**Kick-off: remote-controlled firefighting robot**

Our fire research institute needs a tracked, radio-controlled robot with a motorised water cannon. It lets crews run extinguishing trials without standing near the fire. We build 15 a year for our own test sites, in small batches, and refit them between trials.

**Water**
- A hose supplies it: 2,000 l/min at 10 bar, with up to 16 bar in the line.
- Our hoses end in DN65 symmetrical couplings. The half on the robot screws onto a G2 1/2 male thread.
- The operator aims 150° to either side and from level to 75° up, and changes from jet to fog. Aiming must also work by hand.

**Carrying and driving**
- 500 kg of trial equipment on the deck, besides the cannon.
- At least 3.5 km/h on the level.
- A 15 % ramp with the full deck load, dragging 20 m of charged hose.
- A 100 mm kerb under one track while the other stays on the ground.

**Size and mass**
- At most 1,700 mm long and 950 mm wide with the nozzle ahead.
- At most 420 kg without deck load, for our tail lifts.

**Power**
- 48 V battery supply. The drive may draw 3.7 kW at its rated load.
- Four hours of mixed work on one charge.

**Surroundings and safety**
- Soot, mud and spray. Run-off stands up to 200 mm deep. Protection to IP67.
- An emergency stop on the robot must also hold it on the ramp. A dead robot must be towable.

**Cost**
- Aim for 45,000 dollars in parts and bought units per robot, and no more than 8,000 dollars of tooling for the whole product.

Please come back with a layout, the load cases behind it, and a verdict on every target above.

---

**What the jet and the ramp ask for**

Two loads shape this machine. At 10 bar, water leaves at about 44.7 m/s, so 33.3 kg/s pushes back with 1,490 N. On the ramp I take 872 kg: 372 kg of robot, as the pieces add up, and 500 kg on the deck. The slope takes 1.27 kN, rolling at 5 % takes 0.42 kN, and 75 kg of hose, dragged up the same slope at a friction of 0.6, takes 0.55 kN. That makes 2.24 kN.

The tracks run over an 11-pocket sprocket with links of 65 mm pitch, 715 mm a turn. Each sprocket then needs 2,240 / 2 x 0.715 / 2π = 127 Nm. A 1.7 kW, 48 V motor gives 5.4 Nm at 3,000 rpm. Through 30:1, with losses, that is 150 Nm at 100 rpm, or 4.3 km/h.

**Motors that stay out of the water**

The simplest drive puts motor and reducer on the sprocket's axis. That axis is 144 mm above the floor, so a 120 mm motor housing would stand almost to its top in 200 mm of run-off. I lay the motor across the top of the track instead, 21 mm clear of the pads at the sprocket. Its housing starts about 297 mm above the floor.

A 20:1 planetary reducer drives a duplex 10B chain over 14 and 21 teeth. At the 280 Nm peak the reducer sees about 190 Nm of its allowed 200. The chain pulls 280 / 0.0533 = 5.3 kN, just inside the 5.5 kN that the reducer's output bearings take. Both margins are about a twentieth, before jolts and the push of the chain's shoe, so the reducer's maker must confirm them or the drivers' peak must come down. A shoe on an M10 screw takes up chain wear from outside the case. The motor sits on heat-conducting paste in its milled housing, which cools it.

**Tracks without a belt mould**

A moulded rubber belt would be quiet, but its mould would use up the tooling money. Hinged links are milled, and their pads need just a small mould. Steel links would add roughly 80 kg over the 94 pieces and break the mass limit, so they are 6061 aluminium, anodised. The hardened hollow pins turn in bought polymer bushes, two to a link. At the peak pull of 2.46 kN these bear 2,460 / (14 x 50) = 3.5 MPa. The bushes wear, not the link, and can be renewed. Rubber pads are moulded on small plates and held by three M4 screws each.

The idler sits in a sliding fork. Two M16 jack screws tension the track and can draw the fork back 40 mm to open it. The screws stand in an open gap, where a spanner reaches them with the track on.

**One track on the kerb**

Track frames bolted rigidly to the hull would leave the robot on three corners with one track on a kerb. Sprung arms for the twelve lower rollers would cure that, with many more pieces. I let each track unit rock as a whole on one tubular axle under the hull, between two opposed coil-over shocks.

With 37 N/mm springs at levers of 0.315 and 0.286 m, the four hold the hull with about 230 Nm a degree. A level jet, 662 mm above the axle, turns it by 990 / 230 = 4.3°. The hull stands 3° nose down. From there, rubber stops in the rear shocks end the rock after about 7.5° nose up and 5.5° further down. A 100 mm kerb under one end of a track asks for 4.9° between the two units, which the hull shares.

The axle is 50 mm outside and 26 mm inside. Even if each side's 3.5 kN sat at the track's middle, 96 mm from the middle of the pivot plate, it would bend at 30 MPa.

**A jet that doesn't steer itself**

If the nozzle hung 120 mm beside the pan axis, the jet would twist the cannon with 180 Nm all the time. So the waterway goes up the middle, out to one side, forward and down in a loop, and back in through the tilt swivel. The jet's line then crosses both axes. The drives face seals, bearings and the nozzle's weight, and 65 Nm should be enough; that is to be tested.

Both swivels share one housing, cover, worm and motor can. The worm's lead angle is atan(2 / 24) = 4.8°, so at rest it holds without a brake, and a knob on each worm gives aiming by hand. Whether it creeps as the jet shakes it is to be tested. Water thrust at 16 bar is 1.6 x π/4 x 76² = 7.3 kN, carried by a four-point bearing rated at 28 kN static. An absolute encoder knows the angle even after the knob has been used.

Pan ends on a pin at 170° each way, so the cables can't wind up. Tilt has no hard stop; the controller limits the motor, but not a hand on the knob. It needs stops just below level and just past 85° up, before the nozzle's actuator strikes the head bend. Their place has still to be worked out: only 2 mm lie between the swivel's cover and the outlet bend, and 55 mm from the axis the drive's peak of 110 Nm would press on them with 110 / 0.055 = 2.0 kN.

The bends and swivel housings are sand-cast A356. Patterns are cheap at 15 robots a year, and a casting gives curved 66 mm passages that milling can't reach. The head and loop bends are welded to their housings, which are bored afterwards. In the nozzle, a 3.3 mm ring gap sets the flow. An actuator draws the toothed sleeve back 40 mm for fog.

Tipping is the hard limit. Here the lighter robot is worse, so I use my 330 kg mass budget. It resists with 330 x 9.81 x 0.395 = 1.28 kNm, and a level jet abeam brings 1.20 kNm. That is too close. Beyond 40° of pan the controller therefore keeps the nozzle at least 25° up. Part of the reaction then presses the robot down, and 0.75 kNm remains. At 16 bar that becomes 1.20 kNm, too close again, and the knobs bypass the controller. Straight ahead, a level jet at 16 bar would tip it backwards, with 1.92 kNm against 330 x 9.81 x 0.52 = 1.68. The robot needs an inlet valve that holds the jet to 10 bar and opens only with powered side legs down. These must reach 0.6 m from its middle, for 330 x 9.81 x 0.6 = 1.94 kNm against 1.20, and rule out spraying on the move. The legs, the valve and the interlock between them have still to be worked out.

**A hull that can be opened**

A welded aluminium hull would lose much of its temper at the seams and need straightening. I screw milled and laser-cut 6061 plates together on sealant, with two bulkheads under the deck. Each side wall is placed by a rear dowel in a reamed hole. The front dowel stands in a slot, so one lower wall serves both sides despite scatter in the hole spacing.

The stainless feed pipe is bolted to the deck. At the rear wall it passes through a floating collar, tightened last, so it isn't strained.

Four 48 V, 25 Ah packs stand under the hatch. The motor drivers sit on a plate bolted to the floor, which carries off their heat. Power reaches each rocking motor through an arched conduit. The cannon's two cables hang in slack loops behind the riser.

Assembly goes from the lower hull with its electrics to the walls, nose and pipe, then axle, track units and shocks. Deck, packs and cannon follow. The cannon comes off again after two plugs are pulled, their cables are freed from the split glands and its flange is unbolted.

**Where it stands against the brief**

- **Flow:** to be tested. The gap of π x 86 x 3.3 = 890 mm² needs a discharge coefficient of 0.84, before losses in the inlet valve and the bends; if the flow falls short, the gap must be widened.
- **16 bar:** missed without the inlet valve and the side legs, as a level jet at 16 bar would tip the robot. The waterway's strength is to be tested at 24 bar. The feed pipe's hoop stress at 16 bar is only 20 MPa.
- **Hose connection:** met, G2 1/2; the inlet valve must offer the hose the same male thread.
- **Aiming:** missed in part. The joints reach 170° each way and 85° up, but a level jet is allowed only within 40° of straight ahead; the side legs are to lift that. Fog and hand aiming are provided, but the tilt still lacks its stops. The hand force has to be measured: 65 Nm at a swivel takes the motor's 3.3 Nm, or 77 N at the knob's 43 mm rim, besides the drag of the motor.
- **Deck load of 500 kg:** to be tested.
- **Speed:** met, 4.3 km/h against 3.5. Rolling on the level with a full deck takes 420 / 2 x 0.715 / 2π = 24 Nm of the 150.
- **Ramp:** met by calculation, 127 of 150 Nm, or 133 with 48 kg of legs and valve.
- **Kerb:** to be tested. The idler's centre is 144 mm up, above the kerb's edge. But the lower track's chain case clears a kerb that reaches under it by only about 3 mm, so the cases must become shallower.
- **Size:** to be checked with the inlet valve. The robot is about 1,500 x 848 mm with the hose coupling and drive arms, but the valve has to stand behind the chain cases and may add at most 200 mm there; the side legs must fold within 950 mm.
- **Mass:** to be weighed. The pieces add up to about 372 kg, over my own budget of 330, and the limit leaves 48 kg for the side legs and the inlet valve.
- **Power:** to be tested. The supply is 48 V, and two drivers at 38 A draw 3.65 kW, but for 3.4 kW at the motors' shafts that asks for an efficiency of 93 %. Such drives reach nearer 85 %, so I cap their supply at 1.85 kW a side in the drivers' settings. That leaves 1.57 kW at each shaft, and at the rated load 1.57 / 1.7 x 4.3 = 4.0 km/h.
- **Four hours:** 4.8 kWh at an assumed mean of 1.1 kW gives 4.4 h, with the packs run empty; to be tested. Above a mean of 1.2 kW the packs must grow.
- **IP67:** to be tested. An IP66 beacon and plain screw breathers without a rating would miss it, so the beacon is bought to IP67, and so are the drives' breathers, which have a membrane.
- **Run-off:** to be tested. The chain cases and the bottom of the hull stand in it and rely on seals and sealant; the drives' breathers are above 400 mm.
- **Stop:** holding on the ramp is met by calculation. The button cuts power and the brakes fall in with 8 x 30 = 240 Nm a side, against about 80 on the ramp. Hard stops are to be tested: the full 240 Nm pull the chain with 4.5 kN. Brakes of 10 Nm would pull it with 5.6 kN, just over what the reducer's bearings take.
- **Towing:** to be tested. An outside 24 V supply lifts the brakes. A plain tow plate would give a strap no hold, so the one on the bow has an eye for a shackle with a 16 mm pin. With full deck, legs and valve, 920 kg ask for 1.34 + 0.45 = 1.8 kN up the ramp, besides the drag of the dead drives; 1.8 kN bends the plate at 34 MPa. The side legs must hold without power, yet come up by hand, or a robot that dies while spraying can't be towed.
- **Cost:** not costed, neither the 45,000 dollars in parts nor the 8,000 of tooling. Milled links, shared swivels, sand castings and bought drives serve it. The moulds for pads and bumper and the casting patterns must be priced before release.

Some weak spots stay open. The chain cases clear the floor by only 63 mm, so debris between the tracks can catch them; they need a deflector in front. With a full deck, legs and valve, and a friction of 0.7, a turn on the spot needs 0.7 x 9.03 x 1.17 / 4 / 0.676 = 2.7 kN a track, more than the peak pull, so on dry concrete the operator must turn in arcs, unless the drives get more torque and stronger reducers. Aimed low and astern, the nozzle brushes the whip antennas, which must move out of its sweep. Changing packs means undoing sixteen hatch screws, unless the hatch gets latches. Whether the arcs and the screws will do is a question for the institute.

The model below doesn't have the inlet valve, the side legs, the tilt's stops, the shallower chain cases with their deflector and the moved antennas yet. All of them must be in before its release.

design.py (build123d, millimetres) builds the pieces and their assembly, and ends with product, the parts list, where each made piece names the folder of its shop programs. Its other words: bodies: what moves as one, the first standing still; joins: how the copies of a body hold; joints: a tree, each at 0 in the pose drawn; stops: copies that meet at the end of a range; loops: pins that close a linkage; couples: gears, screws, belts and cables; rolls: how it runs on the floor; springs: their two ends; order: each copy with the way it comes from, and how far; show: about six seconds of the product at work; along: threaded on before the wire is fixed; carries: the load of its use; yearly: how many are made in a year; spec: the ratings, loads, sizes and flows of such a product; drives: what moves each axis; tools: tool points with their payload; harnesses: wires and cables with their ends, holds and runs, cut to length. Part 1 of 5:

FILE: design.py
"""Tracked firefighting robot with a motorised water monitor. x: its left, y: its rear, z: up."""
import functools
import math
from collections import defaultdict
from contextlib import contextmanager
from itertools import pairwise

from build123d import *


CUT, KEEP = Mode.SUBTRACT, Mode.INTERSECT
AL, AL_HARD, AL_SHEET, AL_CAST = "aluminium 6061-T6", "aluminium 7075-T6", "aluminium 5052-H32", "aluminium A356"
INOX, INOX_FREE, INOX_HARD = "stainless steel 304", "stainless steel 303", "stainless steel 420"
RED, SLATE, PALE, SILVER = "#961722 anodised aluminium", "#2c3444 anodised aluminium", "#8793a8 anodised aluminium", "aluminium"
FIRE_RED, BRIGHT_RED = "#cf1f26 paint", "#cf1f26 anodised aluminium"
GREY, OLIVE, BLACK = "#66666c anodised aluminium", "#7b807a anodised aluminium", "#121316 anodised aluminium"
PITCHES = {3: 0.5, 4: 0.7, 5: 0.8, 6: 1, 8: 1.25, 10: 1.5, 12: 1.75, 16: 2}
CLEARANCE = {3: 3.4, 4: 4.5, 5: 5.5, 6: 6.6, 8: 9, 10: 11, 12: 12.5, 16: 17.5}
COUNTERBORE = {3: 6.5, 4: 8, 5: 10, 6: 11, 8: 15, 10: 18, 12: 19}
GASKET, SQUEEZE = 1.2, 0.1  # sheet gaskets lie in gaps of 1, and are drawn this far into each face
LEAD_IN, SPIGOT_LEAD, LEAD_IN_ANGLE = 2, 1.3, 30  # where a seal enters a bore, or rides onto a spigot
LEAD_IN_RISE, SPIGOT_RISE = (long * math.tan(math.radians(LEAD_IN_ANGLE)) for long in (LEAD_IN, SPIGOT_LEAD))
SIDES = {"left": 1, "right": -1}

# ---------------------------------------------------------------- the list of pieces and their features
PIECES, MAKERS, NOTED = {}, {}, []


def piece(name, entry):
    """Enters a piece in the list. Its function keeps the holes, threads and pockets that it draws, for the programs."""
    def enter(function):
        @functools.cache
        def build():
            NOTED.append(build.features)
            part = function()
            NOTED.pop()
            return part
        build.features, build.title, build.entry = defaultdict(list), name, entry
        PIECES[name], MAKERS[name] = entry, build
        return build
    return enter


def made(name, material, finish, **more):
    return piece(name, {"folder": name.lower().replace(" ", "_"), "material": material, "finish": finish, **more})


def bought(name, sold_as, material, finish, grams, **more):
    return piece(name, {"bought": sold_as, "material": material, "finish": finish, "grams": grams, **more})


def note(kind, feature):
    if NOTED:
        NOTED[-1][kind].append(feature)


def roughed(builder):
    """Marks the body as it stands before holes, blended pockets and edge chamfers."""
    note("body", builder.part)


# ---------------------------------------------------------------- sketches
def polar(radius, angles, centre=(0, 0)):
    return [(centre[0] + radius * math.cos(math.radians(a)), centre[1] + radius * math.sin(math.radians(a))) for a in angles]


def spaced(count, start=0):
    return [start + 360 * k / count for k in range(count)]


def circle_of(count, diameter, start=0, centre=(0, 0)):
    return polar(diameter / 2, spaced(count, start), centre)


def grid(us, vs):
    return [(u, v) for u in us for v in vs]


def both(*values):
    return [s * v for v in values for s in (-1, 1)]


def outline(points, radius=0):
    """A polygon with rounded corners. A point's third number is its own radius, or a chamfer if it is negative."""
    corners = []
    for before, here, after in zip(points[-1:] + points[:-1], points, points[1:] + points[:1]):
        p, r = Vector(here[:2]), here[2] if len(here) > 2 else radius
        a, b = (Vector(before[:2]) - p).normalized(), (Vector(after[:2]) - p).normalized()
        half = math.radians(a.get_angle(b)) / 2
        back = r / math.tan(half) if r > 0 else -r
        crown = p + (a + b).normalized() * (r / math.sin(half) - r) if r > 0 else None
        corners.append((p + a * back, crown, p + b * back, r))
    edges = []
    for (start, crown, end, r), following in zip(corners, corners[1:] + corners[:1]):
        if r:
            edges.append(Edge.make_three_point_arc(start, crown, end) if r > 0 else Edge.make_line(start, end))
        if (following[0] - end).length > 1e-6:
            edges.append(Edge.make_line(end, following[0]))
    return Face(Wire(edges))


def rect(u0, u1, v0, v1, radius=0):
    return outline([(u0, v0), (u1, v0), (u1, v1), (u0, v1)], radius)


def centred(width, height, radius=0, at=(0, 0)):
    return rect(at[0] - width / 2, at[0] + width / 2, at[1] - height / 2, at[1] + height / 2, radius)


def disc(diameter, at=(0, 0)):
    return Face(Wire.make_circle(diameter / 2, Plane(origin=(*at, 0))))


def hexagon(across_flats):
    return outline(circle_of(6, across_flats / math.cos(math.pi / 6)))


def wrap(*circles):
    """The outline that runs counter-clockwise round circles (u, v, radius); a negative radius is a hollow."""
    runs = []
    for a, b in zip(circles, circles[1:] + circles[:1]):
        normal = math.degrees(math.atan2(b[1] - a[1], b[0] - a[0]) - math.acos(round((a[2] - b[2]) / math.dist(a[:2], b[:2]), 12)))
        runs.append((normal, a, b))
    edges = []
    for (normal, a, b), (following, _, _) in zip(runs, runs[1:] + runs[:1]):
        turn = (following - normal) % 360 - (360 if b[2] < 0 else 0)
        straight = polar(a[2], [normal], a) + polar(b[2], [normal], b)
        if math.dist(*straight) > 1e-6:
            edges.append(Edge.make_line(*straight))
        edges.append(Edge.make_three_point_arc(*polar(b[2], [normal, normal + turn / 2, normal + turn], b)))
    return Face(Wire(edges))


# ---------------------------------------------------------------- features
AXES = {"X": Vector(1, 0, 0), "Y": Vector(0, 1, 0), "Z": Vector(0, 0, 1)}
PLANES = {"X": Plane.YZ, "Y": Plane.XZ, "Z": Plane.XY}


def point(axis, level, uv=(0, 0)):
    return PLANES[axis].from_local_coords((*uv[:2], 0)) + AXES[axis] * level


def prism(axis, start, end, sketch):
    return Solid.extrude(sketch.moved(Pos(AXES[axis] * start) * PLANES[axis].location), AXES[axis] * (end - start))


def pad(axis, start, end, *sketches, mode=Mode.ADD):
    """Extrudes sketches along an axis; they are drawn in (y, z) for X, (x, z) for Y and (x, y) for Z."""
    place = Pos(AXES[axis] * start) * PLANES[axis].location
    extrude([s.moved(place) for s in sketches], abs(end - start), dir=AXES[axis] * math.copysign(1, end - start), mode=mode)


def cut(axis, start, end, *sketches):
    pad(axis, start, end, *sketches, mode=CUT)


def pocket(axis, top, floor, blend, *sketches):
    """Pockets whose floor blends into their walls."""
    way = AXES[axis] * math.copysign(1, top - floor)
    tools = [prism(axis, floor, top + math.copysign(blend, top - floor), s) for s in sketches]
    for tool in tools:
        mouth = tool.faces().sort_by(Axis((0, 0, 0), way))[-1]
        note("pockets", dict(way=way, mouth=mouth, floor=point(axis, floor), blend=blend))
    add([t.fillet(blend, t.faces().sort_by(Axis((0, 0, 0), way))[0].edges()) for t in tools], mode=CUT)


def bevel(builder, way, size, inner=False):
    """Chamfers the rim of the outermost face on one side, and its windows too if inner is set."""
    normal = AXES[way[1]] * int(way[0] + "1")
    face = builder.faces().filter_by(Axis((0, 0, 0), normal)).sort_by(Axis((0, 0, 0), normal))[-1]
    face = face if inner else Face(face.outer_wire())
    note("bevels", dict(way=normal, face=face, size=size))
    chamfer([e for e in builder.edges() if any(e.is_same(f) for f in face.edges())], size)


def turned(*profile, axis="Z", at=(0, 0), mode=Mode.ADD):
    """Revolves a half section of (diameter, station[, corner radius, or -chamfer])."""
    section = outline([(p[0] / 2, *p[1:]) for p in profile])
    note("sections", section)
    frame = Plane(point(axis, 0, at), x_dir=PLANES[axis].x_dir, z_dir=AXES[axis]).location
    revolve(section.moved(frame * Plane.XZ.location), Axis(point(axis, 0, at), AXES[axis]), mode=mode)


def ring(outside, bore, start, end, edge=0, **where):
    turned((bore, start, -edge if bore else 0), (outside, start, -edge), (outside, end, -edge), (bore, end, -edge if bore else 0), **where)


def bush(outside, bore, start, end, edge):
    turned((bore, start), (outside, start, -edge), (outside, end, -edge), (bore, end))


def thread(diameter, pitch, start, end, male=True):
    """A thread on the piece's z axis, drawn plain."""
    note("threads", {"male": male, "d": diameter, "pitch": pitch, "from": [0, 0, start], "to": [0, 0, end]})


def facing(side, axis="X"):
    return ("+" if side > 0 else "-") + axis


def on(way, level, points=((0, 0),)):
    """Places on the face at this level that looks this way; their z points out of the face."""
    return [Plane(point(way[1], level, p), x_dir=PLANES[way[1]].x_dir, z_dir=AXES[way[1]] * int(way[0] + "1")).location for p in points]


def on_both(level, points=((0, 0),)):
    return on("-X", -level, points) + on("+X", level, points)


def around(diameter, station, angles):
    """Places on a cylinder about z; their z points outward."""
    return [Rot(0, 0, a) * Location((diameter / 2, 0, station), (0, 90, 0)) for a in angles]


def sunk(places, depth):
    return [p * Pos(0, 0, -depth) for p in places]


def hole(kind, places, diameter, depth, above=0, **more):
    for place in places:
        note("holes", dict(kind=kind, place=place, d=diameter, depth=depth, above=above, **more))
    add([Solid.make_cylinder(diameter / 2, depth + above, Plane(p).offset(-depth)) for p in places], mode=CUT)


def drill(places, diameter, depth, through=True, above=0):
    hole("drill", places, diameter, depth, above, through=through)


def recess(places, diameter, depth, above=0):
    """A flat-bottomed hole."""
    hole("recess", places, diameter, depth, above, through=False)


def seat(places, diameter, depth, through=True):
    """A reamed or bored hole, H7."""
    hole("seat", places, diameter, depth, through=through)


def lead_in(mouth, diameter):
    note("lead-ins", dict(place=mouth, d=diameter))
    add(Solid.make_cone(diameter / 2, diameter / 2 + LEAD_IN_RISE, LEAD_IN, Plane(mouth).offset(-LEAD_IN)), mode=CUT)


def tap(places, size, depth, through=False, pitch=None, above=0):
    hole("tap", places, size, depth, above, through=through, pitch=pitch or PITCHES[size])


def screw_hole(places, size, depth, sink=0, above=0):
    """A clearance hole, counterbored by sink."""
    if sink or above:
        recess(places, COUNTERBORE[size], sink, above)
    drill(sunk(places, sink), CLEARANCE[size], depth - sink)


def key_seat(floor, cutter, sketch):
    """A milled keyway or flat in a shaft, with its floor at this x."""
    note("key seats", (sketch.moved(Plane.YZ.location), floor, cutter))
    cut("X", floor, floor + math.copysign(7, floor), sketch)


def keyway(width, reach, start, end, axis="Z"):
    """A broached keyway, toward the sketch plane's first direction."""
    note("keyways", dict(axis=axis, w=width, to=reach, start=start, end=end))
    cut(axis, start, end, rect(0, reach, -width / 2, width / 2))


# ---------------------------------------------------------------- standard parts
CAP_HEADS = {3: (5.5, 2.5), 4: (7, 3), 5: (8.5, 4), 6: (10, 5), 8: (13, 6), 10: (16, 8), 12: (18, 10)}  # head, key
BUTTON_HEADS = {3: (5.7, 1.65, 2), 4: (7.6, 2.2, 2.5), 5: (9.5, 2.75, 3), 6: (10.5, 3.3, 4), 8: (14, 4.4, 5), 10: (17.5, 5.5, 6)}
SPANNERS = {4: 7, 10: 16, 12: 18, 16: 24}
BEARINGS = {"6002": (15, 32, 9, 30), "6007": (35, 62, 14, 160), "6205": (25, 52, 15, 130), "6207": (35, 72, 17, 290), "7201": (12, 32, 10, 37), "four-point": (80, 100, 10, 160)}
BEARING_NAMES = {"6007": "ball bearing 6007-2RS, 35 x 62 x 14", "6207": "ball bearing 6207-2RS, 35 x 72 x 17", "7201": "angular-contact ball bearing 7201-B-2RS, 12 x 32 x 10",
                 "four-point": "thin section bearing 80 x 100 x 10, four-point contact, sealed, static thrust 28 kN"}


def standard(name, entry, function, *sizes):
    if name not in PIECES:
        piece(name, entry)(lambda: function(*sizes))
    return name


def make_cap_screw(size, length):
    head, key = CAP_HEADS[size]
    with BuildPart() as screw:
        turned((0, -length), (size, -length, -size / 10), (size, 0), (head, 0), (head, size, -size / 10), (0, size))
        cut("Z", size * 0.45, size, hexagon(key))
    return screw.part


def make_button_screw(size, length):
    head, height, key = BUTTON_HEADS[size]
    with BuildPart() as screw:
        turned((0, -length), (size, -length), (size, 0), (head, 0), (head, height, height * 0.85), (0, height))
        cut("Z", height * 0.4, height, hexagon(key))
    return screw.part


def make_set_screw(size, length):
    with BuildPart() as screw:
        turned((0, -length), (size, -length, -size / 8), (size, 0), (0, 0))
        cut("Z", -size / 2, 0, hexagon(size / 2))
    return screw.part


def make_bolt(size, length):
    with BuildPart() as bolt:
        pad("Z", 0, size * 0.625, hexagon(SPANNERS[size]))
        ring(SPANNERS[size] + 4, 0, 0, size * 0.625, 1.9, mode=KEEP)
        ring(size, 0, -length, 0)
    return bolt.part


def make_nut(size, height):
    with BuildPart() as nut:
        pad("Z", 0, height, hexagon(SPANNERS[size]))
        cut("Z", 0, height, disc(size))
    return nut.part


def make_plain_ring(outside, bore, start, end):
    with BuildPart() as part:
        ring(outside, bore, start, end, 0.3)
    return part.part


def make_o_ring(bore, cord):
    with BuildPart() as seal:
        Torus((bore + cord) / 2, cord / 2)
    return seal.part


def make_key(width, height, length, end_radius):
    with BuildPart() as key:
        pad("X", 0, height, centred(width, length, end_radius))
    return key.part


def make_lip_seal(shaft, outside, width):
    """Its open side, which looks at what it holds back, lies on z = 0."""
    lip, wall = shaft - 0.04, (outside - shaft) / 5
    with BuildPart() as seal:
        turned((lip, 1), (lip + wall, 1), (lip + 2 * wall, width - 1.5), (outside - wall, width - 1.5), (outside - wall, 0), (outside + 0.1, 0), (outside + 0.1, width), (lip + wall, width), (lip, 2.5))
    return seal.part


def cap_screw(size, length):
    return standard(f"Cap screw M{size}x{length}", {"bought": f"ISO4762 M{size}x{length}", "finish": "stainless steel"}, make_cap_screw, size, length)


def button_screw(size, length):
    return standard(f"Button screw M{size}x{length}", {"bought": f"ISO7380 M{size}x{length}", "finish": "stainless steel"}, make_button_screw, size, length)


def set_screw(size, length):
    return standard(f"Set screw M{size}x{length}", {"bought": f"ISO4026 M{size}x{length}", "finish": "stainless steel"}, make_set_screw, size, length)


def bolt(size, length):
    return standard(f"Bolt M{size}x{length}", {"bought": f"ISO4017 M{size}x{length}", "finish": "stainless steel"}, make_bolt, size, length)


def stud(size, length):
    return standard(f"Stud M{size}x{length}", {"bought": f"ROD M{size}x{length}", "finish": "stainless steel"}, make_plain_ring, size, 0, -length, 0)


def nut(size, height):
    kind, norm = ("Thin nut", "ISO4035") if height <= size / 2 else ("Nut", "ISO4032")
    return standard(f"{kind} M{size}", {"bought": f"{norm} M{size}", "finish": "stainless steel"}, make_nut, size, height)


def o_ring(bore, cord, rubber="EPDM"):
    return standard(f"O-ring {bore}x{cord}", {"bought": f"ORING {bore}x{cord}", "material": "rubber " + rubber}, make_o_ring, bore, cord)


def thick_washer(size, outside, thick):
    entry = {"bought": f"thick washer DIN 7349 M{size}, A2", "material": "stainless steel", "finish": "stainless steel", "grams": 4.6}
    return standard(f"Thick washer M{size}", entry, make_plain_ring, outside, size + 0.4, 0, thick)


def dowel(size, length):
    return standard(f"Dowel {size}x{length}", {"bought": f"ISO2338 {size}x{length}", "finish": "stainless steel"}, make_plain_ring, size, 0, 0, length)


def lip_seal(shaft, outside, width):
    entry = {"bought": f"rotary shaft seal {shaft} x {outside} x {width}, type A, nbr", "material": "rubber NBR", "finish": "black rubber", "grams": round((outside ** 2 - shaft ** 2) * width / 750)}
    return standard(f"Shaft seal {shaft}x{outside}x{width}", entry, make_lip_seal, shaft, outside, width)


def key(width, height, length, ends="round"):
    entry = {"bought": f"{ends}-ended key {width} x {height} x {length}, DIN 6885, C45", "material": "steel", "finish": "steel", "grams": round(width * height * length * 0.0074, 1)}
    return standard(f"Key {width}x{height}x{length}", entry, make_key, width, height, length, width / 2 if ends == "round" else 0)


def bearing(number):
    """The inner and the outer ring of a sealed ball bearing, standing on z = 0."""
    bore, outside, width, grams = BEARINGS[number]
    split = bore + 0.32 * (outside - bore)

    def entry(share):
        if number in BEARING_NAMES:
            return {"bought": BEARING_NAMES[number], "material": "bearing steel", "finish": "steel", "grams": round(grams * share)}
        return {"bought": f"BEARING {number}"}
    return (standard(f"Bearing {number} inner ring", entry(0.27), make_plain_ring, split, bore, 0, width),
            standard(f"Bearing {number} outer ring", entry(0.73), make_plain_ring, outside, split + 0.1, 0, width))


# ================================================================ TRACK UNIT: origin on the rock axis, in the middle of the track
GAUGE = 676
TRACK_PITCH, TRACK_LINKS, SPROCKET_POCKETS = 65, 47, 11
PIN_RADIUS = TRACK_PITCH / 2 / math.sin(math.pi / SPROCKET_POCKETS)
LINK_HALF, TONGUE_HALF, KNUCKLE, LINK_TOP, LINK_GUIDE = 58, 32, 12, 17, 24
LINK_NOTCH, LINK_PLAY = 15, 0.5
HORN_WIDTH, HORN_HEIGHT, HORN_TIP, HORN_FLANK = 16, 14, 11, 30
PAD_TOP, PAD_SEAT = 29, LINK_TOP + 3
PAD_RIM, PAD_PLATE_CHAMFER = 4, 2.5
LINK_POCKETS, LINK_POCKET_D, LINK_POCKET_DEEP = grid(both(22), [TRACK_PITCH / 2]), 25, 24  # lightening under the pad
PAD_SCREWS = [(-45, 27), (45, 27), (0, 45)]
PIN_D, PIN_PRESS, LINK_BUSH_D, LINK_BUSH_LONG = 14, 0.03, 16, 25  # a pin is tight in one link's ears and turns in the next one's bushes
AXLE_HEIGHT = PIN_RADIUS + PAD_TOP
SPROCKET = (520, 0)
IDLER = (SPROCKET[0] - (TRACK_LINKS - SPROCKET_POCKETS) * TRACK_PITCH / 2, 0)
FIRST_PIN = 480
WHEEL_D = 197.2
PLATE, PLATE_IN, PLATE_HALF = 10, 50, 83
PLATE_OUT = PLATE_IN + PLATE
PLATE_END, FORK_END = -298, -372
TAKE_UP, SLACKEN = 8, 40  # the fork goes back to open the track; forward it ends on the taut track, with this much in hand for wear
ROLLER_Z, ROLLER_D, ROLLER_HALF, TREAD_HALF, GROOVE_HALF = 68, 70.6, 36, 24, 9
AXLE_SEAT, AXLE_SEAT_DEEP = 15.05, 3  # the rollers' axles enter both plates and keep them in register
ROLLER_SPACER_BORE, ROLLER_END_PLAY = 15.2, 0.1
ROLLERS, FORK_ROLLERS = grid((325, 195, 65, -65, -195), both(ROLLER_Z)), grid([-493], both(ROLLER_Z))
MAIN_BAR_Y, FORK_BAR_Y, BAR_Z, BAR_THICK, BAR_HIGH, BAR_SCREW, BAR_SINK = -283, -388, 56, 20, 42, 12, 5
GUIDE_SCREWS, GUIDE_BLOCK_Y, GUIDE_BLOCK, GUIDE_HALF = grid([-275], both(22)), -380, 16, 30.25
FRONT_EYE, REAR_EYE = (-520, 174), (426, 174)
BRACKET_SCREWS = [(-10, -107), (-70, -107)]  # from the eye
BRACKET_NOSE, BRACKET_FOOT, BRACKET_SINK = 30, 80, 9
AXLE_D, PIVOT_SPIGOT, PIVOT_THICK, BUSH_D = 50, 70, 18, 60
PIVOT_SCREWS, END_DISC_SCREWS = circle_of(8, 102), circle_of(6, 38)
HUB_SCREWS, CARRIER_SCREWS, CARRIER_SPIGOT = circle_of(6, 52, 30), circle_of(16, 110), 84
IDLER_HALF, IDLER_SEAT, FLANGE_BACK, DRIVE_SEAT = 32, 17, 14, 37
SPROCKET_SCREWS = circle_of(6, 104, 30)  # from each side in turn


def moved(points, by):
    return [(p[0] + by[0], p[1] + by[1], *p[2:]) for p in points]


def bar_screws(y):
    return grid([y], both(BAR_Z - BAR_SCREW, BAR_Z + BAR_SCREW))


def bracket_screws(eye):
    """At both edges of a plate, which is turned over for the other side of its frame."""
    return [(y, s * z) for y, z in moved(BRACKET_SCREWS, eye) for s in (-1, 1)]


def link_plan(inset, corner=4.5):
    """Two ears at one pin and a tongue at the other."""
    half, gap, tongue = LINK_HALF - inset, TONGUE_HALF + LINK_PLAY + inset, TONGUE_HALF - inset
    start, root = inset - KNUCKLE, LINK_NOTCH + inset
    side = [(gap, root), (gap, start), (half, start), (half, TRACK_PITCH - root), (tongue, TRACK_PITCH - root), (tongue, TRACK_PITCH - start)]
    return outline(side + [(-x, y) for x, y in reversed(side)], corner)


@made("Track link", AL, SLATE)
def make_track_link():
    middle, tip = TRACK_PITCH / 2, -KNUCKLE - HORN_HEIGHT
    flank = HORN_HEIGHT * math.tan(math.radians(HORN_FLANK))
    with BuildPart() as link:
        pad("X", -LINK_HALF, LINK_HALF, outline([(-KNUCKLE, -KNUCKLE, KNUCKLE), (TRACK_PITCH + KNUCKLE, -KNUCKLE, KNUCKLE), (TRACK_PITCH + KNUCKLE, LINK_TOP), (-KNUCKLE, LINK_TOP)]))
        pad("Z", -LINK_GUIDE, -KNUCKLE, *[rect(s * 48, s * LINK_HALF, LINK_NOTCH, TRACK_PITCH - LINK_NOTCH) for s in (-1, 1)])
        pad("Z", -LINK_GUIDE, LINK_TOP, link_plan(0), mode=KEEP)
        pad("Z", tip, -KNUCKLE, centred(HORN_WIDTH, HORN_TIP + 2 * flank, at=(0, middle)))
        roughed(link)
        recess(on("+Z", LINK_TOP, LINK_POCKETS), LINK_POCKET_D, LINK_POCKET_DEEP)
        cut("X", -HORN_WIDTH, HORN_WIDTH, *[outline([(middle + s * HORN_TIP / 2, tip), (middle + s * (HORN_TIP / 2 + flank), tip), (middle + s * (HORN_TIP / 2 + flank), -KNUCKLE)]) for s in (-1, 1)])
        seat(on("+X", LINK_HALF), PIN_D, 2 * LINK_HALF)
        seat(on("+X", TONGUE_HALF, [(TRACK_PITCH, 0)]), LINK_BUSH_D, 2 * TONGUE_HALF)
        tap(on("+Z", LINK_TOP, PAD_SCREWS), 4, 9)
    return link.part


@made("Pad plate", AL_SHEET, SILVER)
def make_pad_plate():  # vulcanised into the pad, so that its screws clamp metal
    with BuildPart() as plate:
        pad("Z", LINK_TOP, PAD_SEAT, link_plan(PAD_RIM, -PAD_PLATE_CHAMFER))
        cut("Z", LINK_TOP, PAD_SEAT, *[disc(CLEARANCE[4], p) for p in PAD_SCREWS])
    return plate.part


@made("Track pad", "rubber NR", "#48484a rubber")
def make_track_pad():
    end = 1 - KNUCKLE
    with BuildPart() as tread:
        pad("X", -LINK_HALF, LINK_HALF, outline([(end, LINK_TOP), (TRACK_PITCH - end, LINK_TOP), (TRACK_PITCH - end, 21), (TRACK_PITCH - 1, PAD_TOP), (1, PAD_TOP), (end, 21)]))
        pad("Z", LINK_TOP, PAD_TOP, link_plan(1), mode=KEEP)
        recess(on("+Z", PAD_TOP, PAD_SCREWS), 9, PAD_TOP - PAD_SEAT)
        cut("Z", LINK_TOP, PAD_SEAT, link_plan(PAD_RIM, -PAD_PLATE_CHAMFER))
    return tread.part


def tapped_ends(half, size, depth):
    tap(on("+Z", half) + on("-Z", -half), size, depth)


@made("Track pin", INOX_HARD, "stainless steel")
def make_track_pin():  # hollow, and hardened where it runs in the bushes
    with BuildPart() as pin:
        bush(PIN_D + PIN_PRESS, 10 - PITCHES[10], -LINK_HALF, LINK_HALF, 0.5)
        tapped_ends(LINK_HALF, 10, 15)
    return pin.part


@bought("Track bush", "plain sleeve bush 14 x 16 x 25, fibre-filled polymer, dry-running in dirt and water, to 200 C", "PPS-GF40", "grey plastic", 2)
def make_track_bush():  # the hinge's wear part
    return make_plain_ring(LINK_BUSH_D + 0.04, PIN_D + 0.1, -LINK_BUSH_LONG, 0)


def chevron(apex, width, sweep=31, half=50):
    return outline([(apex, 0, 20), (apex - sweep, half), (apex - sweep - width, half), (apex - width, 0, 20), (apex - sweep - width, -half), (apex - sweep, -half)], 9)


@made("Side plate", AL, SLATE)
def make_side_plate():
    face = functools.partial(on, "+X", PLATE / 2)
    rear = SPROCKET[0] + PLATE_HALF
    with BuildPart() as plate:
        pad("X", -PLATE / 2, PLATE / 2, outline([(PLATE_END, -PLATE_HALF, 8), (rear, -PLATE_HALF), (rear, PLATE_HALF), (PLATE_END, PLATE_HALF, 8)], PLATE_HALF))
        cut("X", -PLATE, PLATE, *[chevron(393 - 66 * k, 50) for k in range(4)], chevron(-140, 36),
            *[outline([(back, -50), (back, 50), (apex - 31, 50), (apex, 0, 20), (apex - 31, -50)], 9) for back, apex in ((446, 409), (-76, -124))],
            *[outline([(apex, 0, 20), (apex - 31, 50), (front, 50), (front, -50), (apex - 31, -50)], 9) for apex, front in ((129, 72), (-192, -250))])
        cut("X", -PLATE, PLATE, *[disc(CLEARANCE[10], p) for p in ROLLERS])
        roughed(plate)
        bevel(plate, "-X", 1, inner=True)
        seat(face(), PIVOT_SPIGOT, PLATE)
        seat(face([SPROCKET]), CARRIER_SPIGOT, PLATE)
        recess(face(ROLLERS), AXLE_SEAT, AXLE_SEAT_DEEP)
        tap(face(PIVOT_SCREWS), 5, PLATE, True)
        tap(face(GUIDE_SCREWS), 6, PLATE, True)
        tap(face(bracket_screws(REAR_EYE)), 8, PLATE, True)
        screw_hole(face(moved(CARRIER_SCREWS, SPROCKET)), 5, PLATE)
        screw_hole(on("-X", -PLATE / 2, bar_screws(MAIN_BAR_Y)), 6, PLATE, BAR_SINK)
    return plate.part


@made("Fork plate", AL, SLATE)
def make_fork_plate():
    face = functools.partial(on, "+X", PLATE / 2)
    front = IDLER[0] - PLATE_HALF
    with BuildPart() as plate:
        pad("X", -PLATE / 2, PLATE / 2, outline([(FORK_END, -PLATE_HALF, 8), (FORK_END, PLATE_HALF, 8), (front, PLATE_HALF), (front, -PLATE_HALF)], PLATE_HALF))
        cut("X", -PLATE, PLATE, rect(GUIDE_BLOCK_Y - GUIDE_BLOCK / 2 - TAKE_UP - SLACKEN, FORK_END + 10, -GUIDE_HALF, GUIDE_HALF, 2),
            outline([(-444, -39), (-444, 39), (-490, 39), (-510, 0), (-490, -39)], 9),
            outline([(-504, -39), (-524, 0), (-504, 39), (-582, 39), (-582, -39)], 9))
        cut("X", -PLATE, PLATE, *[disc(CLEARANCE[10], p) for p in FORK_ROLLERS])
        roughed(plate)
        bevel(plate, "-X", 1, inner=True)
        seat(face([IDLER]), 25, PLATE)
        recess(face(FORK_ROLLERS), AXLE_SEAT, AXLE_SEAT_DEEP)
        tap(face(bracket_screws(FRONT_EYE)), 8, PLATE, True)
        screw_hole(face(moved(HUB_SCREWS, IDLER)), 5, PLATE)
        screw_hole(on("-X", -PLATE / 2, bar_screws(FORK_BAR_Y)), 6, PLATE, BAR_SINK)
    return plate.part


@made("Guide plate", AL, SLATE)
def make_guide_plate():
    with BuildPart() as plate:
        pad("X", PLATE_OUT, PLATE_OUT + 6, rect(-428, -258, -36, 36, 8))
        cut("X", PLATE_OUT, PLATE_OUT + 0.3, rect(-440, PLATE_END - 10, -40, 40))  # the fork slides under this relief
        roughed(plate)
        screw_hole(on("+X", PLATE_OUT + 6, GUIDE_SCREWS + [(GUIDE_BLOCK_Y, z) for _, z in GUIDE_SCREWS]), 6, 6)
    return plate.part


@made("Guide block", AL, SLATE)
def make_guide_block():
    with BuildPart() as block:
        pad("X", -PLATE_OUT - 0.3, PLATE_OUT + 0.3, centred(GUIDE_BLOCK + TAKE_UP, 2 * GUIDE_HALF - 0.5, 3, (-TAKE_UP / 2, 0)))
        roughed(block)
        tap(on_both(PLATE_OUT + 0.3, [(0, z) for _, z in GUIDE_SCREWS]), 6, 13)
    return block.part


def tension_bar(threaded):
    with BuildPart() as bar:
        pad("Y", -BAR_THICK / 2, BAR_THICK / 2, centred(2 * PLATE_IN, BAR_HIGH))
        roughed(bar)
        tap(on_both(PLATE_IN, grid([0], both(BAR_SCREW))), 6, 13)
        if threaded:
            tap(on("+Y", BAR_THICK / 2), 16, BAR_THICK, True)
        else:
            drill(on("+Y", BAR_THICK / 2), 16.5, BAR_THICK)
    return bar.part


@made("Stud bar", AL, SLATE)
def make_stud_bar():
    return tension_bar(True)


@made("Fork bar", AL, SLATE)
def make_fork_bar():
    return tension_bar(False)


def mirrored_section(*half):
    """A turned section that is symmetric about z = 0."""
    return [*half, *[(p[0], -p[1], *p[2:]) for p in reversed(half)]]


@made("Roller", AL, SLATE)
def make_roller():
    with BuildPart() as roller:
        turned(*mirrored_section((38, GROOVE_HALF), (ROLLER_D, GROOVE_HALF), (ROLLER_D, TREAD_HALF, -1), (42, TREAD_HALF), (42, ROLLER_HALF, -1), (31.98, ROLLER_HALF, -0.5), (31.98, ROLLER_HALF - 9), (28, ROLLER_HALF - 9)))
    return roller.part


@made("Roller axle", AL_HARD, SILVER)
def make_roller_axle():
    half = PLATE_IN + AXLE_SEAT_DEEP
    with BuildPart() as axle:
        turned(*mirrored_section((19, ROLLER_HALF - 9), (15.01, ROLLER_HALF - 9), (15.01, half, -0.4), (0, half)))
        tapped_ends(half, 10, 16)
    return axle.part


@made("Roller spacer", AL, SILVER)
def make_roller_spacer():  # takes the roller's side load from the inner ring of its 6002 bearing to the plate
    with BuildPart() as spacer:
        bush(19, ROLLER_SPACER_BORE, ROLLER_HALF, PLATE_IN - ROLLER_END_PLAY, 0.3)
    return spacer.part


@made("Idler", AL, SLATE)
def make_idler():
    with BuildPart() as wheel:
        turned(*mirrored_section((164, GROOVE_HALF), (WHEEL_D, GROOVE_HALF), (WHEEL_D, TREAD_HALF, -2), (66, TREAD_HALF), (66, IDLER_HALF, -1), (51.98, IDLER_HALF, -0.5), (51.98, IDLER_SEAT), (45, IDLER_SEAT)))
        drill(on("+Z", TREAD_HALF, circle_of(12, 126)), 25, 2 * TREAD_HALF)
    return wheel.part


@made("Idler axle", INOX_FREE, "stainless steel")
def make_idler_axle():
    with BuildPart() as axle:
        turned(*mirrored_section((31, IDLER_SEAT), (25.01, IDLER_SEAT), (25.01, IDLER_HALF), (24.94, IDLER_HALF + 1), (24.94, PLATE_OUT - 0.2, -1), (0, PLATE_OUT - 0.2)))
    return axle.part


@made("Idler collar", AL, SLATE)
def make_idler_collar():
    with BuildPart() as collar:
        turned((25.05, IDLER_HALF, -0.5), (32, IDLER_HALF), (32, 36), (66, 36, -1), (66, PLATE_IN, -1), (25.05, PLATE_IN, -0.5))
        tap(on("+Z", PLATE_IN, HUB_SCREWS), 5, PLATE_IN - 36, True)
    return collar.part


@made("Hub cap", AL, RED)
def make_hub_cap():
    with BuildPart() as cap:
        turned((0, 0), (110, 0), (110, 8, -2.5), (0, 8))
        cut("Z", 3, 8, *[disc(16, p) for p in circle_of(12, 118, 15)])
        roughed(cap)
        screw_hole(on("+Z", 8, HUB_SCREWS), 5, 8, 4)
    return cap.part


@made("Pivot housing", AL, RED)
def make_pivot_housing():
    with BuildPart() as housing:
        pad("Z", 0, PIVOT_THICK, outline(circle_of(8, 128), 20))
        pad("Z", -8, 0, disc(PIVOT_SPIGOT - 0.06))
        cut("Z", 9, PIVOT_THICK, disc(74))
        roughed(housing)
        bevel(housing, "+Z", 3, inner=True)
        seat(on("+Z", 9), BUSH_D, 17)
        screw_hole(on("+Z", PIVOT_THICK, PIVOT_SCREWS), 5, PIVOT_THICK, 6)
    return housing.part


@made("Pivot bush", "phosphor bronze", "bronze")
def make_pivot_bush():
    with BuildPart() as bush:
        turned((AXLE_D, -8, -0.5), (BUSH_D + 0.05, -8, -1), (BUSH_D + 0.05, 9), (69, 9), (69, 12, -0.5), (AXLE_D, 12, -1))
    return bush.part


@made("Axle end disc", AL_HARD, RED)
def make_axle_end_disc():
    with BuildPart() as cap:
        turned((0, 0), (68, 0), (68, 7, -2), (0, 7))
        screw_hole(on("+Z", 7, END_DISC_SCREWS), 5, 7)
    return cap.part


def shock_bracket(side):
    """Origin on the eye's axis, in the middle of the track."""
    def span(a, b):
        return side * a, side * b
    with BuildPart() as bracket:
        pad("X", *span(BRACKET_NOSE, BRACKET_FOOT), outline([(4, -120), (16, -60), (16, 6), (6, 16), (-10, 16), (-42, -62, 12), (-84, -100), (-84, -120)], 5))
        cut("X", *span(BRACKET_NOSE, PLATE_OUT), rect(-90, 20, -130, -15))
        cut("X", *span(PLATE_OUT, 66), rect(-90, 20, -80, -15))  # passes the track pins' heads
        cut("X", *span(76, BRACKET_FOOT), rect(-90, 20, -58, 20))
        roughed(bracket)
        seat(on(facing(-side), side * BRACKET_NOSE), 12, 26, False)
        screw_hole(on(facing(side), side * BRACKET_FOOT, BRACKET_SCREWS), 8, BRACKET_FOOT - PLATE_OUT, BRACKET_SINK)
    return bracket.part


@made("Shock bracket left", AL_HARD, RED)
def make_shock_bracket_left():
    return shock_bracket(1)


@made("Shock bracket right", AL_HARD, RED)
def make_shock_bracket_right():
    return shock_bracket(-1)


@made("Shock pin", INOX_HARD, "stainless steel")
def make_shock_pin():
    with BuildPart() as pin:
        ring(11.96, 0, -BRACKET_NOSE - 25.5, BRACKET_NOSE + 25.5, 0.8)
    return pin.part


EYE_SPACER_BORE = 12.2


@made("Eye spacer", AL, SLATE)
def make_eye_spacer():
    with BuildPart() as spacer:
        turned((EYE_SPACER_BORE, 8), (15, 8), (20, 14), (20, BRACKET_NOSE), (EYE_SPACER_BORE, BRACKET_NOSE))
    return spacer.part


# ---------------------------------------------------------------- track drive
CHAIN_PITCH, CHAIN_LINKS, CHAIN_ROLLER, CHAIN_TEETH, CHAIN_ROWS, CHAIN_BACK = 15.875, 46, 10.16, (14, 21), both(8.3), 7  # ISO 606 10B-2
REDUCER_RATIO = 20
MOTOR, TERMINAL_TUBE = (553, 223), (653, 195)
ARM_IN, ARM_OUT = 66, 86
HOUSING_END, FLANGE_FACE, FLANGE_END, CASE_FACE, CASE_FLOOR, CASE_RIM, COVER_THICK, CASE_WALL = -118, -106, -126, -212, -224, -279, 4, 12
TUBE_R, TERMINAL_R, TUBE_WALL, CONDUIT_AT = 60, 42, 9, -85
MOTOR_D, MOTOR_SEAT = 100, 100.3  # the motor slides in on heat-conducting paste, and is cooled by its housing
REDUCER_TUBE_D, REDUCER_TUBE_BORE, TUBE_PILOT, BREATHER_AT = 134, 120, 3, -164
PORT_FACE = TERMINAL_TUBE[1] + TERMINAL_R - 4
TUBE_SCREWS = polar(TUBE_R - TUBE_WALL / 2, (75, 145, 215, 285), MOTOR) + polar(TERMINAL_R - TUBE_WALL / 2, (88, 35, -30, -100), TERMINAL_TUBE)
CASE_SCREWS, CASE_SCREW_SINK, REDUCER_SCREWS, NECK_SCREWS, NECK_SPIGOT = circle_of(6, 94, 22), 5, circle_of(4, 65, 45), circle_of(6, 83), 70
MOTOR_SCREWS, BRAKE_SCREWS, ENCODER_SCREWS = circle_of(4, 90, 45), circle_of(3, 72, 60), circle_of(2, 36, 90)
MOTOR_FACE, MOTOR_BACK, BRAKE_BACK, ENCODER_BACK = -102, 28, 64, 74  # reducer 110 long, motor 130, brake 36, encoder 10
REDUCER_SPLIT, MOTOR_SHAFT_END = -160, -132
WHEEL_SHOULDER, WHEEL_END, WHEEL_KEY, SPROCKET_KEY, NECK_SEAT, NECK_FLOAT, SEAL_LAND = -225, -270, 40, 70, -193, 0.4, 34.96
SHAFT_END, SHAFT_TIP, CHAIN_PLANE = WHEEL_END + 0.2, DRIVE_SEAT + 16.8, WHEEL_END + 4.5 + CHAIN_ROWS[1]
SHOE_BACK, SHOE_SOCKET, SHOE_HALF, SHOE_WIDE, SHOE_WALL = 27, 17, 28, 54, 43  # outward from the chain's rear strand
MOTOR_CLOCK = math.degrees(math.atan2(TERMINAL_TUBE[1] - MOTOR[1], TERMINAL_TUBE[0] - MOTOR[0]))


def chain_radius(teeth):
    return CHAIN_PITCH / 2 / math.sin(math.pi / teeth)


SMALL_R, LARGE_R = map(chain_radius, CHAIN_TEETH)
CHAIN_CENTRES, CHAIN_MIDDLE = math.dist(MOTOR, SPROCKET), [(a + b) / 2 for a, b in zip(SPROCKET, MOTOR)]
CHAIN_HEADING, CHAIN_LEAN = math.degrees(math.atan2(MOTOR[1], MOTOR[0] - SPROCKET[0])), math.degrees(math.acos((LARGE_R - SMALL_R) / CHAIN_CENTRES))
STRAND_NORMAL = CHAIN_HEADING - CHAIN_LEAN


def by_strand(outward, along=0):
    """A point in (y, z), measured from the middle of the chain's rear strand."""
    return polar(along, [STRAND_NORMAL + 90], polar((SMALL_R + LARGE_R) / 2 + outward, [STRAND_NORMAL], CHAIN_MIDDLE)[0])[0]


def adjuster(side, outward):
    """A place on the axis of the chain's adjusting screw."""
    return Plane((side * (CASE_FLOOR + CASE_RIM - 1) / 2, *by_strand(outward)), x_dir=(1, 0, 0), z_dir=(0, *polar(1, [STRAND_NORMAL])[0])).location


COVER_SCREWS = (polar(80 - CASE_WALL / 2, (170, 216, 262, 308, 353), SPROCKET) + polar(68 - CASE_WALL / 2, (5, 59, 113, 167), MOTOR)
                + polar(74 - CASE_WALL / 2, [168], CHAIN_MIDDLE) + [by_strand(SHOE_WALL - CASE_WALL / 2)])


def tube_outline(grow):
    """Two tubes side by side, blended at the waist."""
    (r1, r2), blend, gap = (TUBE_R + grow, TERMINAL_R + grow), 11 - grow, math.dist(MOTOR, TERMINAL_TUBE)
    swing = math.degrees(math.acos(((r1 + blend) ** 2 + gap ** 2 - (r2 + blend) ** 2) / (2 * gap * (r1 + blend))))
    below, above = polar(r1 + blend, (MOTOR_CLOCK - swing, MOTOR_CLOCK + swing), MOTOR)
    return wrap((*MOTOR, r1), (*below, -blend), (*TERMINAL_TUBE, r2), (*above, -blend))


def case_outline(inset):
    return wrap((*SPROCKET, 80 - inset), *[(*by_strand(SHOE_WALL - 40, along), 40 - inset) for along in both(14)], (*MOTOR, 68 - inset))


def flange_screws(side, radius):
    return [on("+X", 0, [MOTOR])[0] * p for p in around(2 * radius, side * (FLANGE_FACE - 6), (95, 160, 225))]


def port_flat(grow):
    return centred(60, 10, 0, (TERMINAL_TUBE[0], PORT_FACE + 5 + grow))


def conduit_port(side):
    return on("+Z", PORT_FACE, [(side * CONDUIT_AT, TERMINAL_TUBE[0])])


def filler_port(side):
    return on("+Z", MOTOR[1] + 67, [(side * (CHAIN_PLANE + 2), MOTOR[0])])


BREATHER_PORT = on("+Y", REDUCER_TUBE_D / 2 - 1, [(0, BREATHER_AT)])


def drive_arm(side):
    face = functools.partial(on, facing(side), side * ARM_OUT)
    panel = wrap((*SPROCKET, -68), (577, 60, 8), (664, 105, -66), (*TERMINAL_TUBE, 23), (*MOTOR, 44), (*TUBE_SCREWS[2], -10), (400, 150, -118), (512, 80, 8))
    with BuildPart() as arm:
        pad("X", side * ARM_IN, side * ARM_OUT, wrap((*SPROCKET, 79), (664, 105, -40), (*TERMINAL_TUBE, 48), (*MOTOR, 65), (400, 150, -100)))
        pad("X", side * PLATE_OUT, side * ARM_IN, disc(126, SPROCKET))
        pad("X", side * (DRIVE_SEAT + 17), side * PLATE_OUT, disc(CARRIER_SPIGOT - 0.06, SPROCKET))
        cut("X", side * DRIVE_SEAT, side * ARM_IN, disc(64, SPROCKET))
        cut("X", side * ARM_IN, side * (ENCODER_BACK + 1), disc(60, MOTOR))  # room for the encoder
        roughed(arm)
        bevel(arm, facing(side), 3)
        pocket("X", side * ARM_OUT, side * (ARM_OUT - 6), 3, disc(74, SPROCKET), Face(panel.outer_wire(), disc(16, TUBE_SCREWS[3]).wires()))
        screw_hole(face(TUBE_SCREWS), 5, ARM_OUT - ARM_IN, 5)
        screw_hole(face(moved(CARRIER_SCREWS, SPROCKET)), 5, ARM_OUT - PLATE_OUT, 5)
    return arm.part


def motor_housing(side):
    along = Pos(*MOTOR) * Rot(0, 0, MOTOR_CLOCK)
    with BuildPart() as housing:
        pad("X", side * HOUSING_END, side * ARM_IN, tube_outline(0))
        for room in disc(MOTOR_SEAT, MOTOR), disc(2 * (TERMINAL_R - TUBE_WALL), TERMINAL_TUBE), rect(0, 100, -12, 12).moved(along):
            cut("X", side * HOUSING_END, side * ARM_IN, room)
        cut("X", side * HOUSING_END, side * (CONDUIT_AT + 20), port_flat(0))
        roughed(housing)
        tap(on(facing(side), side * ARM_IN, TUBE_SCREWS), 5, 12)
        tap(flange_screws(side, TUBE_R), 5, TUBE_WALL + 1, True)
        tap(conduit_port(side), 25, 9, True, 1.5)
    return housing.part


def motor_flange(side):
    back = FLANGE_END - TUBE_PILOT
    with BuildPart() as flange:
        pad("X", side * FLANGE_END, side * FLANGE_FACE, wrap((*MOTOR, 68), (*TERMINAL_TUBE, 50)))
        pad("X", side * back, side * FLANGE_END, disc(REDUCER_TUBE_BORE - 0.08, MOTOR))
        cut("X", side * HOUSING_END, side * FLANGE_FACE, (tube_outline(0.1) - port_flat(0.1)).face())
        cut("X", side * back, side * HOUSING_END, disc(82, MOTOR))
        roughed(flange)
        bevel(flange, facing(side), 1)
        bevel(flange, facing(-side), 0.5)
        tap(on(facing(-side), side * back, moved(CASE_SCREWS, MOTOR)), 6, HOUSING_END - back, True)
        screw_hole(flange_screws(side, 68), 5, 9)
    return flange.part

def chain_case(side):
    floor, thick = functools.partial(on, facing(-side), side * CASE_FLOOR), CASE_FACE - CASE_FLOOR
    with BuildPart() as case:
        pad("X", side * CASE_RIM, side * CASE_FACE, case_outline(0))
        pad("X", side * CASE_FACE, side * (CASE_FACE + TUBE_PILOT), disc(REDUCER_TUBE_BORE - 0.08, MOTOR))
        cut("X", side * CASE_FACE, side * (CASE_FACE + TUBE_PILOT), disc(82, MOTOR))
        cut("X", side * CASE_RIM, side * CASE_FLOOR, case_outline(CASE_WALL))
        roughed(case)
        bevel(case, facing(side), 0.5)
        seat(floor([MOTOR]), 50, thick)
        seat(floor([SPROCKET]), NECK_SPIGOT, thick)
        screw_hole(floor(moved(CASE_SCREWS, MOTOR)), 6, thick + TUBE_PILOT, CASE_SCREW_SINK)
        screw_hole(floor(moved(REDUCER_SCREWS, MOTOR) + moved(NECK_SCREWS, SPROCKET)), 6, thick)
        tap(on(facing(-side), side * CASE_RIM, COVER_SCREWS), 5, 13)
        recess(filler_port(side), 22, 0, above=2)
        tap(filler_port(side), 12, CASE_WALL + 1, True, 1.5)
        tap([adjuster(side, SHOE_WALL)], 10, CASE_WALL, True)
    return case.part


@made("Drive arm left", AL, RED)
def make_drive_arm_left():
    return drive_arm(1)


@made("Drive arm right", AL, RED)
def make_drive_arm_right():
    return drive_arm(-1)


@made("Motor housing left", AL, SLATE)
def make_motor_housing_left():
    return motor_housing(1)


@made("Motor housing right", AL, SLATE)
def make_motor_housing_right():
    return motor_housing(-1)


@made("Motor flange left", AL, SLATE)
def make_motor_flange_left():
    return motor_flange(1)


@made("Motor flange right", AL, SLATE)
def make_motor_flange_right():
    return motor_flange(-1)


@made("Chain case left", AL, RED)
def make_chain_case_left():
    return chain_case(1)


@made("Chain case right", AL, RED)
def make_chain_case_right():
    return chain_case(-1)


@made("Chain cover", AL, RED)
def make_chain_cover():
    with BuildPart() as cover:
        pad("X", -COVER_THICK / 2, COVER_THICK / 2, case_outline(-1))
        cut("X", -COVER_THICK, COVER_THICK, *[disc(CLEARANCE[5], p) for p in COVER_SCREWS])
    return cover.part


@made("Chain cover gasket", "rubber NBR", "black rubber", flexible=True)
def make_chain_cover_gasket():
    with BuildPart() as gasket:
        pad("X", -GASKET / 2, GASKET / 2, case_outline(0))
        cut("X", -1, 1, case_outline(CASE_WALL), *[disc(5.5, p) for p in COVER_SCREWS])
    return gasket.part


@made("Bearing carrier", AL, SLATE)
def make_bearing_carrier():
    with BuildPart() as carrier:
        turned((64, 32), (126, 32, -1), (126, PLATE_IN, -0.5), (CARRIER_SPIGOT - 0.06, PLATE_IN), (CARRIER_SPIGOT - 0.06, 53.8, -0.5), (71.98, 53.8, -0.5), (71.98, DRIVE_SEAT), (64, DRIVE_SEAT))
        tap(on("+Z", PLATE_IN, CARRIER_SCREWS), 5, 18, True)
    return carrier.part


@made("Reducer tube", AL, RED)
def make_reducer_tube():
    with BuildPart() as tube:
        ring(REDUCER_TUBE_D, REDUCER_TUBE_BORE, CASE_FACE, FLANGE_END, 0.5)
        roughed(tube)
        recess(BREATHER_PORT, 22, 0, above=2)
        tap(BREATHER_PORT, 12, 7, True, 1.5)
    return tube.part


@made("Chain shoe", "acetal (POM)", "white plastic")
def make_chain_shoe():
    """Its screw pushes it up to 35 into the rear strand, which takes up 11 mm of wear; floor and cover keep it square."""
    with BuildPart() as shoe:
        pad("X", -SHOE_WIDE / 2, SHOE_WIDE / 2, rect(-SHOE_HALF, SHOE_HALF, 0, SHOE_BACK, 3))
        pad("X", -SHOE_WIDE / 2, SHOE_WIDE / 2, disc(140, (0, CHAIN_BACK + 70)), mode=KEEP)
        roughed(shoe)
        recess(on("+Z", SHOE_BACK), 10.2, SHOE_BACK - SHOE_SOCKET)
    return shoe.part


@made("Drive neck", AL, RED)
def make_drive_neck():
    """It carries the shaft's floating bearing, close to the chain."""
    with BuildPart() as neck:
        turned((62.01, CASE_FACE - 4, -0.5), (NECK_SPIGOT - 0.06, CASE_FACE - 4, -0.5), (NECK_SPIGOT - 0.06, CASE_FACE), (96, CASE_FACE, -1), (96, -70, 2), (126, -70, -1), (126, -PLATE_OUT, -0.5),
               (CARRIER_SPIGOT - 0.06, -PLATE_OUT), (CARRIER_SPIGOT - 0.06, -54, -0.5), (78, -54), (78, NECK_SEAT + 7), (55, NECK_SEAT + 7), (55, NECK_SEAT + NECK_FLOAT), (62.01, NECK_SEAT + NECK_FLOAT))
        tap(on("-Z", CASE_FACE, NECK_SCREWS), 6, 15)
        screw_hole(on("+Z", -PLATE_OUT, CARRIER_SCREWS[::2]), 5, 10)
    return neck.part


@made("Drive shaft", "alloy steel 42CrMo4", "zinc steel")
def make_drive_shaft():
    """At 280 N m the sprocket's key bears 62 MPa, and the chain wheel's pair 89."""
    with BuildPart() as shaft:
        turned((0, SHAFT_END), (29.98, SHAFT_END, -1), (29.98, WHEEL_SHOULDER), (SEAL_LAND, WHEEL_SHOULDER, -0.5), (SEAL_LAND, NECK_SEAT - 16), (35.01, NECK_SEAT - 14), (35.01, NECK_SEAT), (39.98, NECK_SEAT, -0.5),
               (39.98, -56), (44.96, -50), (44.96, -DRIVE_SEAT), (39.98, -DRIVE_SEAT), (39.98, DRIVE_SEAT - 0.2, -0.5), (35.01, DRIVE_SEAT - 0.2), (35.01, SHAFT_TIP, -1), (0, SHAFT_TIP))
        key_seat(15, 10, centred(12, SPROCKET_KEY, 6))
        for floor in both(11):
            key_seat(floor, 6, rect(-4, 4, WHEEL_END - 6, SHAFT_END + WHEEL_KEY + 4, 4))
        roughed(shaft)
        tap(on("-Z", SHAFT_END) + on("+Z", SHAFT_TIP), 8, 16)
    return shaft.part


@made("Track sprocket", AL_HARD, GREY)
def make_track_sprocket():
    floor, slope = WHEEL_D / 2 - HORN_HEIGHT - 2.5, math.tan(math.radians(HORN_FLANK))
    narrow = HORN_TIP / 2 + 0.3 - 2.5 * slope
    notch = outline([(floor, -narrow, 4.5), (floor + 25, -narrow - 25 * slope), (floor + 25, narrow + 25 * slope), (floor, narrow, 4.5)])
    with BuildPart() as wheel:
        pad("Z", -GROOVE_HALF, GROOVE_HALF, disc(WHEEL_D))
        cut("Z", -GROOVE_HALF, GROOVE_HALF, *[notch.moved(Rot(0, 0, a)) for a in spaced(SPROCKET_POCKETS)], *[disc(32, p) for p in circle_of(6, 108)])
        roughed(wheel)
        seat(on("+Z", GROOVE_HALF), 40, 2 * GROOVE_HALF)
        tap(on("+Z", GROOVE_HALF, SPROCKET_SCREWS), 8, 2 * GROOVE_HALF, True)
        keyway(12, 23.3, -GROOVE_HALF, GROOVE_HALF)
    return wheel.part


@made("Sprocket flange", AL_HARD, GREY)
def make_sprocket_flange():
    """One on each side of the sprocket: its hub lengthens the key's seat, its rim guides the horns, its holes let dirt out of the pockets."""
    with BuildPart() as flange:
        turned((40, GROOVE_HALF, -0.5), (WHEEL_D - 1, GROOVE_HALF, -2), (WHEEL_D - 1, FLANGE_BACK, -0.5), (60, FLANGE_BACK, 3), (60, DRIVE_SEAT - 1, -1), (46, DRIVE_SEAT - 1), (46, DRIVE_SEAT), (40, DRIVE_SEAT, -0.5))
        roughed(flange)
        drill(on("+Z", FLANGE_BACK, circle_of(SPROCKET_POCKETS, 152)), 24, FLANGE_BACK - GROOVE_HALF)
        screw_hole(on("+Z", FLANGE_BACK, SPROCKET_SCREWS[::2]), 8, FLANGE_BACK - GROOVE_HALF)
        keyway(12, 23.3, GROOVE_HALF, DRIVE_SEAT)
    return flange.part


@made("Shaft washer", INOX, "stainless steel")
def make_shaft_washer():
    with BuildPart() as washer:
        ring(44, CLEARANCE[8], 0, 4)
    return washer.part


def chain_wheel(teeth, bore, hub, *key_reaches):
    radius = chain_radius(teeth)
    gap = outline([(radius - 9, 0, CHAIN_ROLLER / 2 + 0.05), (radius + 8, -12), (radius + 8, 12)])
    with BuildPart() as wheel:
        for row in CHAIN_ROWS:
            pad("Z", CHAIN_PLANE + row - 4.5, CHAIN_PLANE + row + 4.5, disc(2 * radius + 4))
        pad("Z", WHEEL_END, WHEEL_SHOULDER, disc(hub))
        cut("Z", WHEEL_END, WHEEL_SHOULDER, disc(bore), *[gap.moved(Rot(0, 0, a)) for a in spaced(teeth)])
        for reach in key_reaches:
            keyway(8, reach, WHEEL_END, WHEEL_SHOULDER)
    return wheel.part


def chain_pins():
    """The chain's pins in (y, z), counter-clockwise from where it leaves the large wheel."""
    small, large, heading, lean = SMALL_R, LARGE_R, CHAIN_HEADING, CHAIN_LEAN
    run, turn = CHAIN_CENTRES * math.sin(math.radians(lean)) / CHAIN_PITCH, CHAIN_TEETH[0] * lean / 180
    (a, d), (b, c) = polar(large, (heading - lean, heading + lean), SPROCKET), polar(small, (heading - lean, heading + lean), MOTOR)

    def between(p, q, share):
        return [tuple(u + (v - u) * share for u, v in zip(p, q))]
    pins = []
    for k in range(CHAIN_LINKS):
        if k < run:
            pins += between(a, b, k / run)
        elif k < run + turn:
            pins += polar(small, [heading - lean + (k - run) * 360 / CHAIN_TEETH[0]], MOTOR)
        elif k < 2 * run + turn:
            pins += between(c, d, (k - run - turn) / run)
        else:
            pins += polar(large, [heading + lean + (k - 2 * run - turn) * 360 / CHAIN_TEETH[1]], SPROCKET)
    return pins


@bought("Small chain wheel", "sprocket 10B-2, 14 teeth, hub 52 x 45, bore 25, keyway 8", "steel", "steel", 750)
def make_small_chain_wheel():
    return chain_wheel(CHAIN_TEETH[0], 25, 52, 15.8)


@bought("Large chain wheel", "sprocket 10B-2, 21 teeth, hub 70 x 45, bore 30, two keyways 8", "steel", "steel", 1750)
def make_large_chain_wheel():
    return chain_wheel(CHAIN_TEETH[1], 30, 70, *both(18.3))


@bought("Drive chain", "roller chain 10B-2, duplex, 46 pitches, 44.5 kN", "steel", "grey steel", 1350)
def make_drive_chain():
    with BuildPart() as chain:
        pad("X", -16.6, 16.6, wrap((*SPROCKET, LARGE_R + CHAIN_BACK), (*MOTOR, SMALL_R + CHAIN_BACK)))
        cut("X", -17, 17, wrap((*SPROCKET, LARGE_R - CHAIN_BACK), (*MOTOR, SMALL_R - CHAIN_BACK)))
        for row in CHAIN_ROWS:
            cut("X", row - 4.85, row + 4.85, case_outline(0))
            pad("X", row - 4.85, row + 4.85, *[disc(CHAIN_ROLLER, p) for p in chain_pins()])
        pad("X", -18.1, 18.1, *[disc(5.08, p) for p in chain_pins()])
    return chain.part


REDUCER = "planetary reducer size 80, two stages, 20:1, 120 N m rated, 200 N m peak, taper roller output bearings for 5.5 kN"
DRIVE_MOTOR = "brushless motor 48 V 1.7 kW, 3000 rpm, 5.4 N m, Hall sensors"
BRAKE = "spring-applied brake 8 N m, 24 V 20 W, bore 12"


@bought("Reducer housing", REDUCER, "steel", "blackened steel", 2100)
def make_reducer_housing():
    with BuildPart() as housing:
        turned((30, CASE_FACE - 4), (49.96, CASE_FACE - 4, -0.5), (49.96, CASE_FACE), (80, CASE_FACE, -1), (80, MOTOR_FACE - 8), (MOTOR_D, MOTOR_FACE - 8), (MOTOR_D, MOTOR_FACE),
               (60, MOTOR_FACE), (60, MOTOR_FACE - 4), (30, MOTOR_FACE - 4))
        tap(on("-Z", CASE_FACE, REDUCER_SCREWS), 6, 15)
        screw_hole(on("+Z", MOTOR_FACE, [p for clock in both(MOTOR_CLOCK) for p in circle_of(4, 90, 45 + clock)]), 5, 8)
    return housing.part
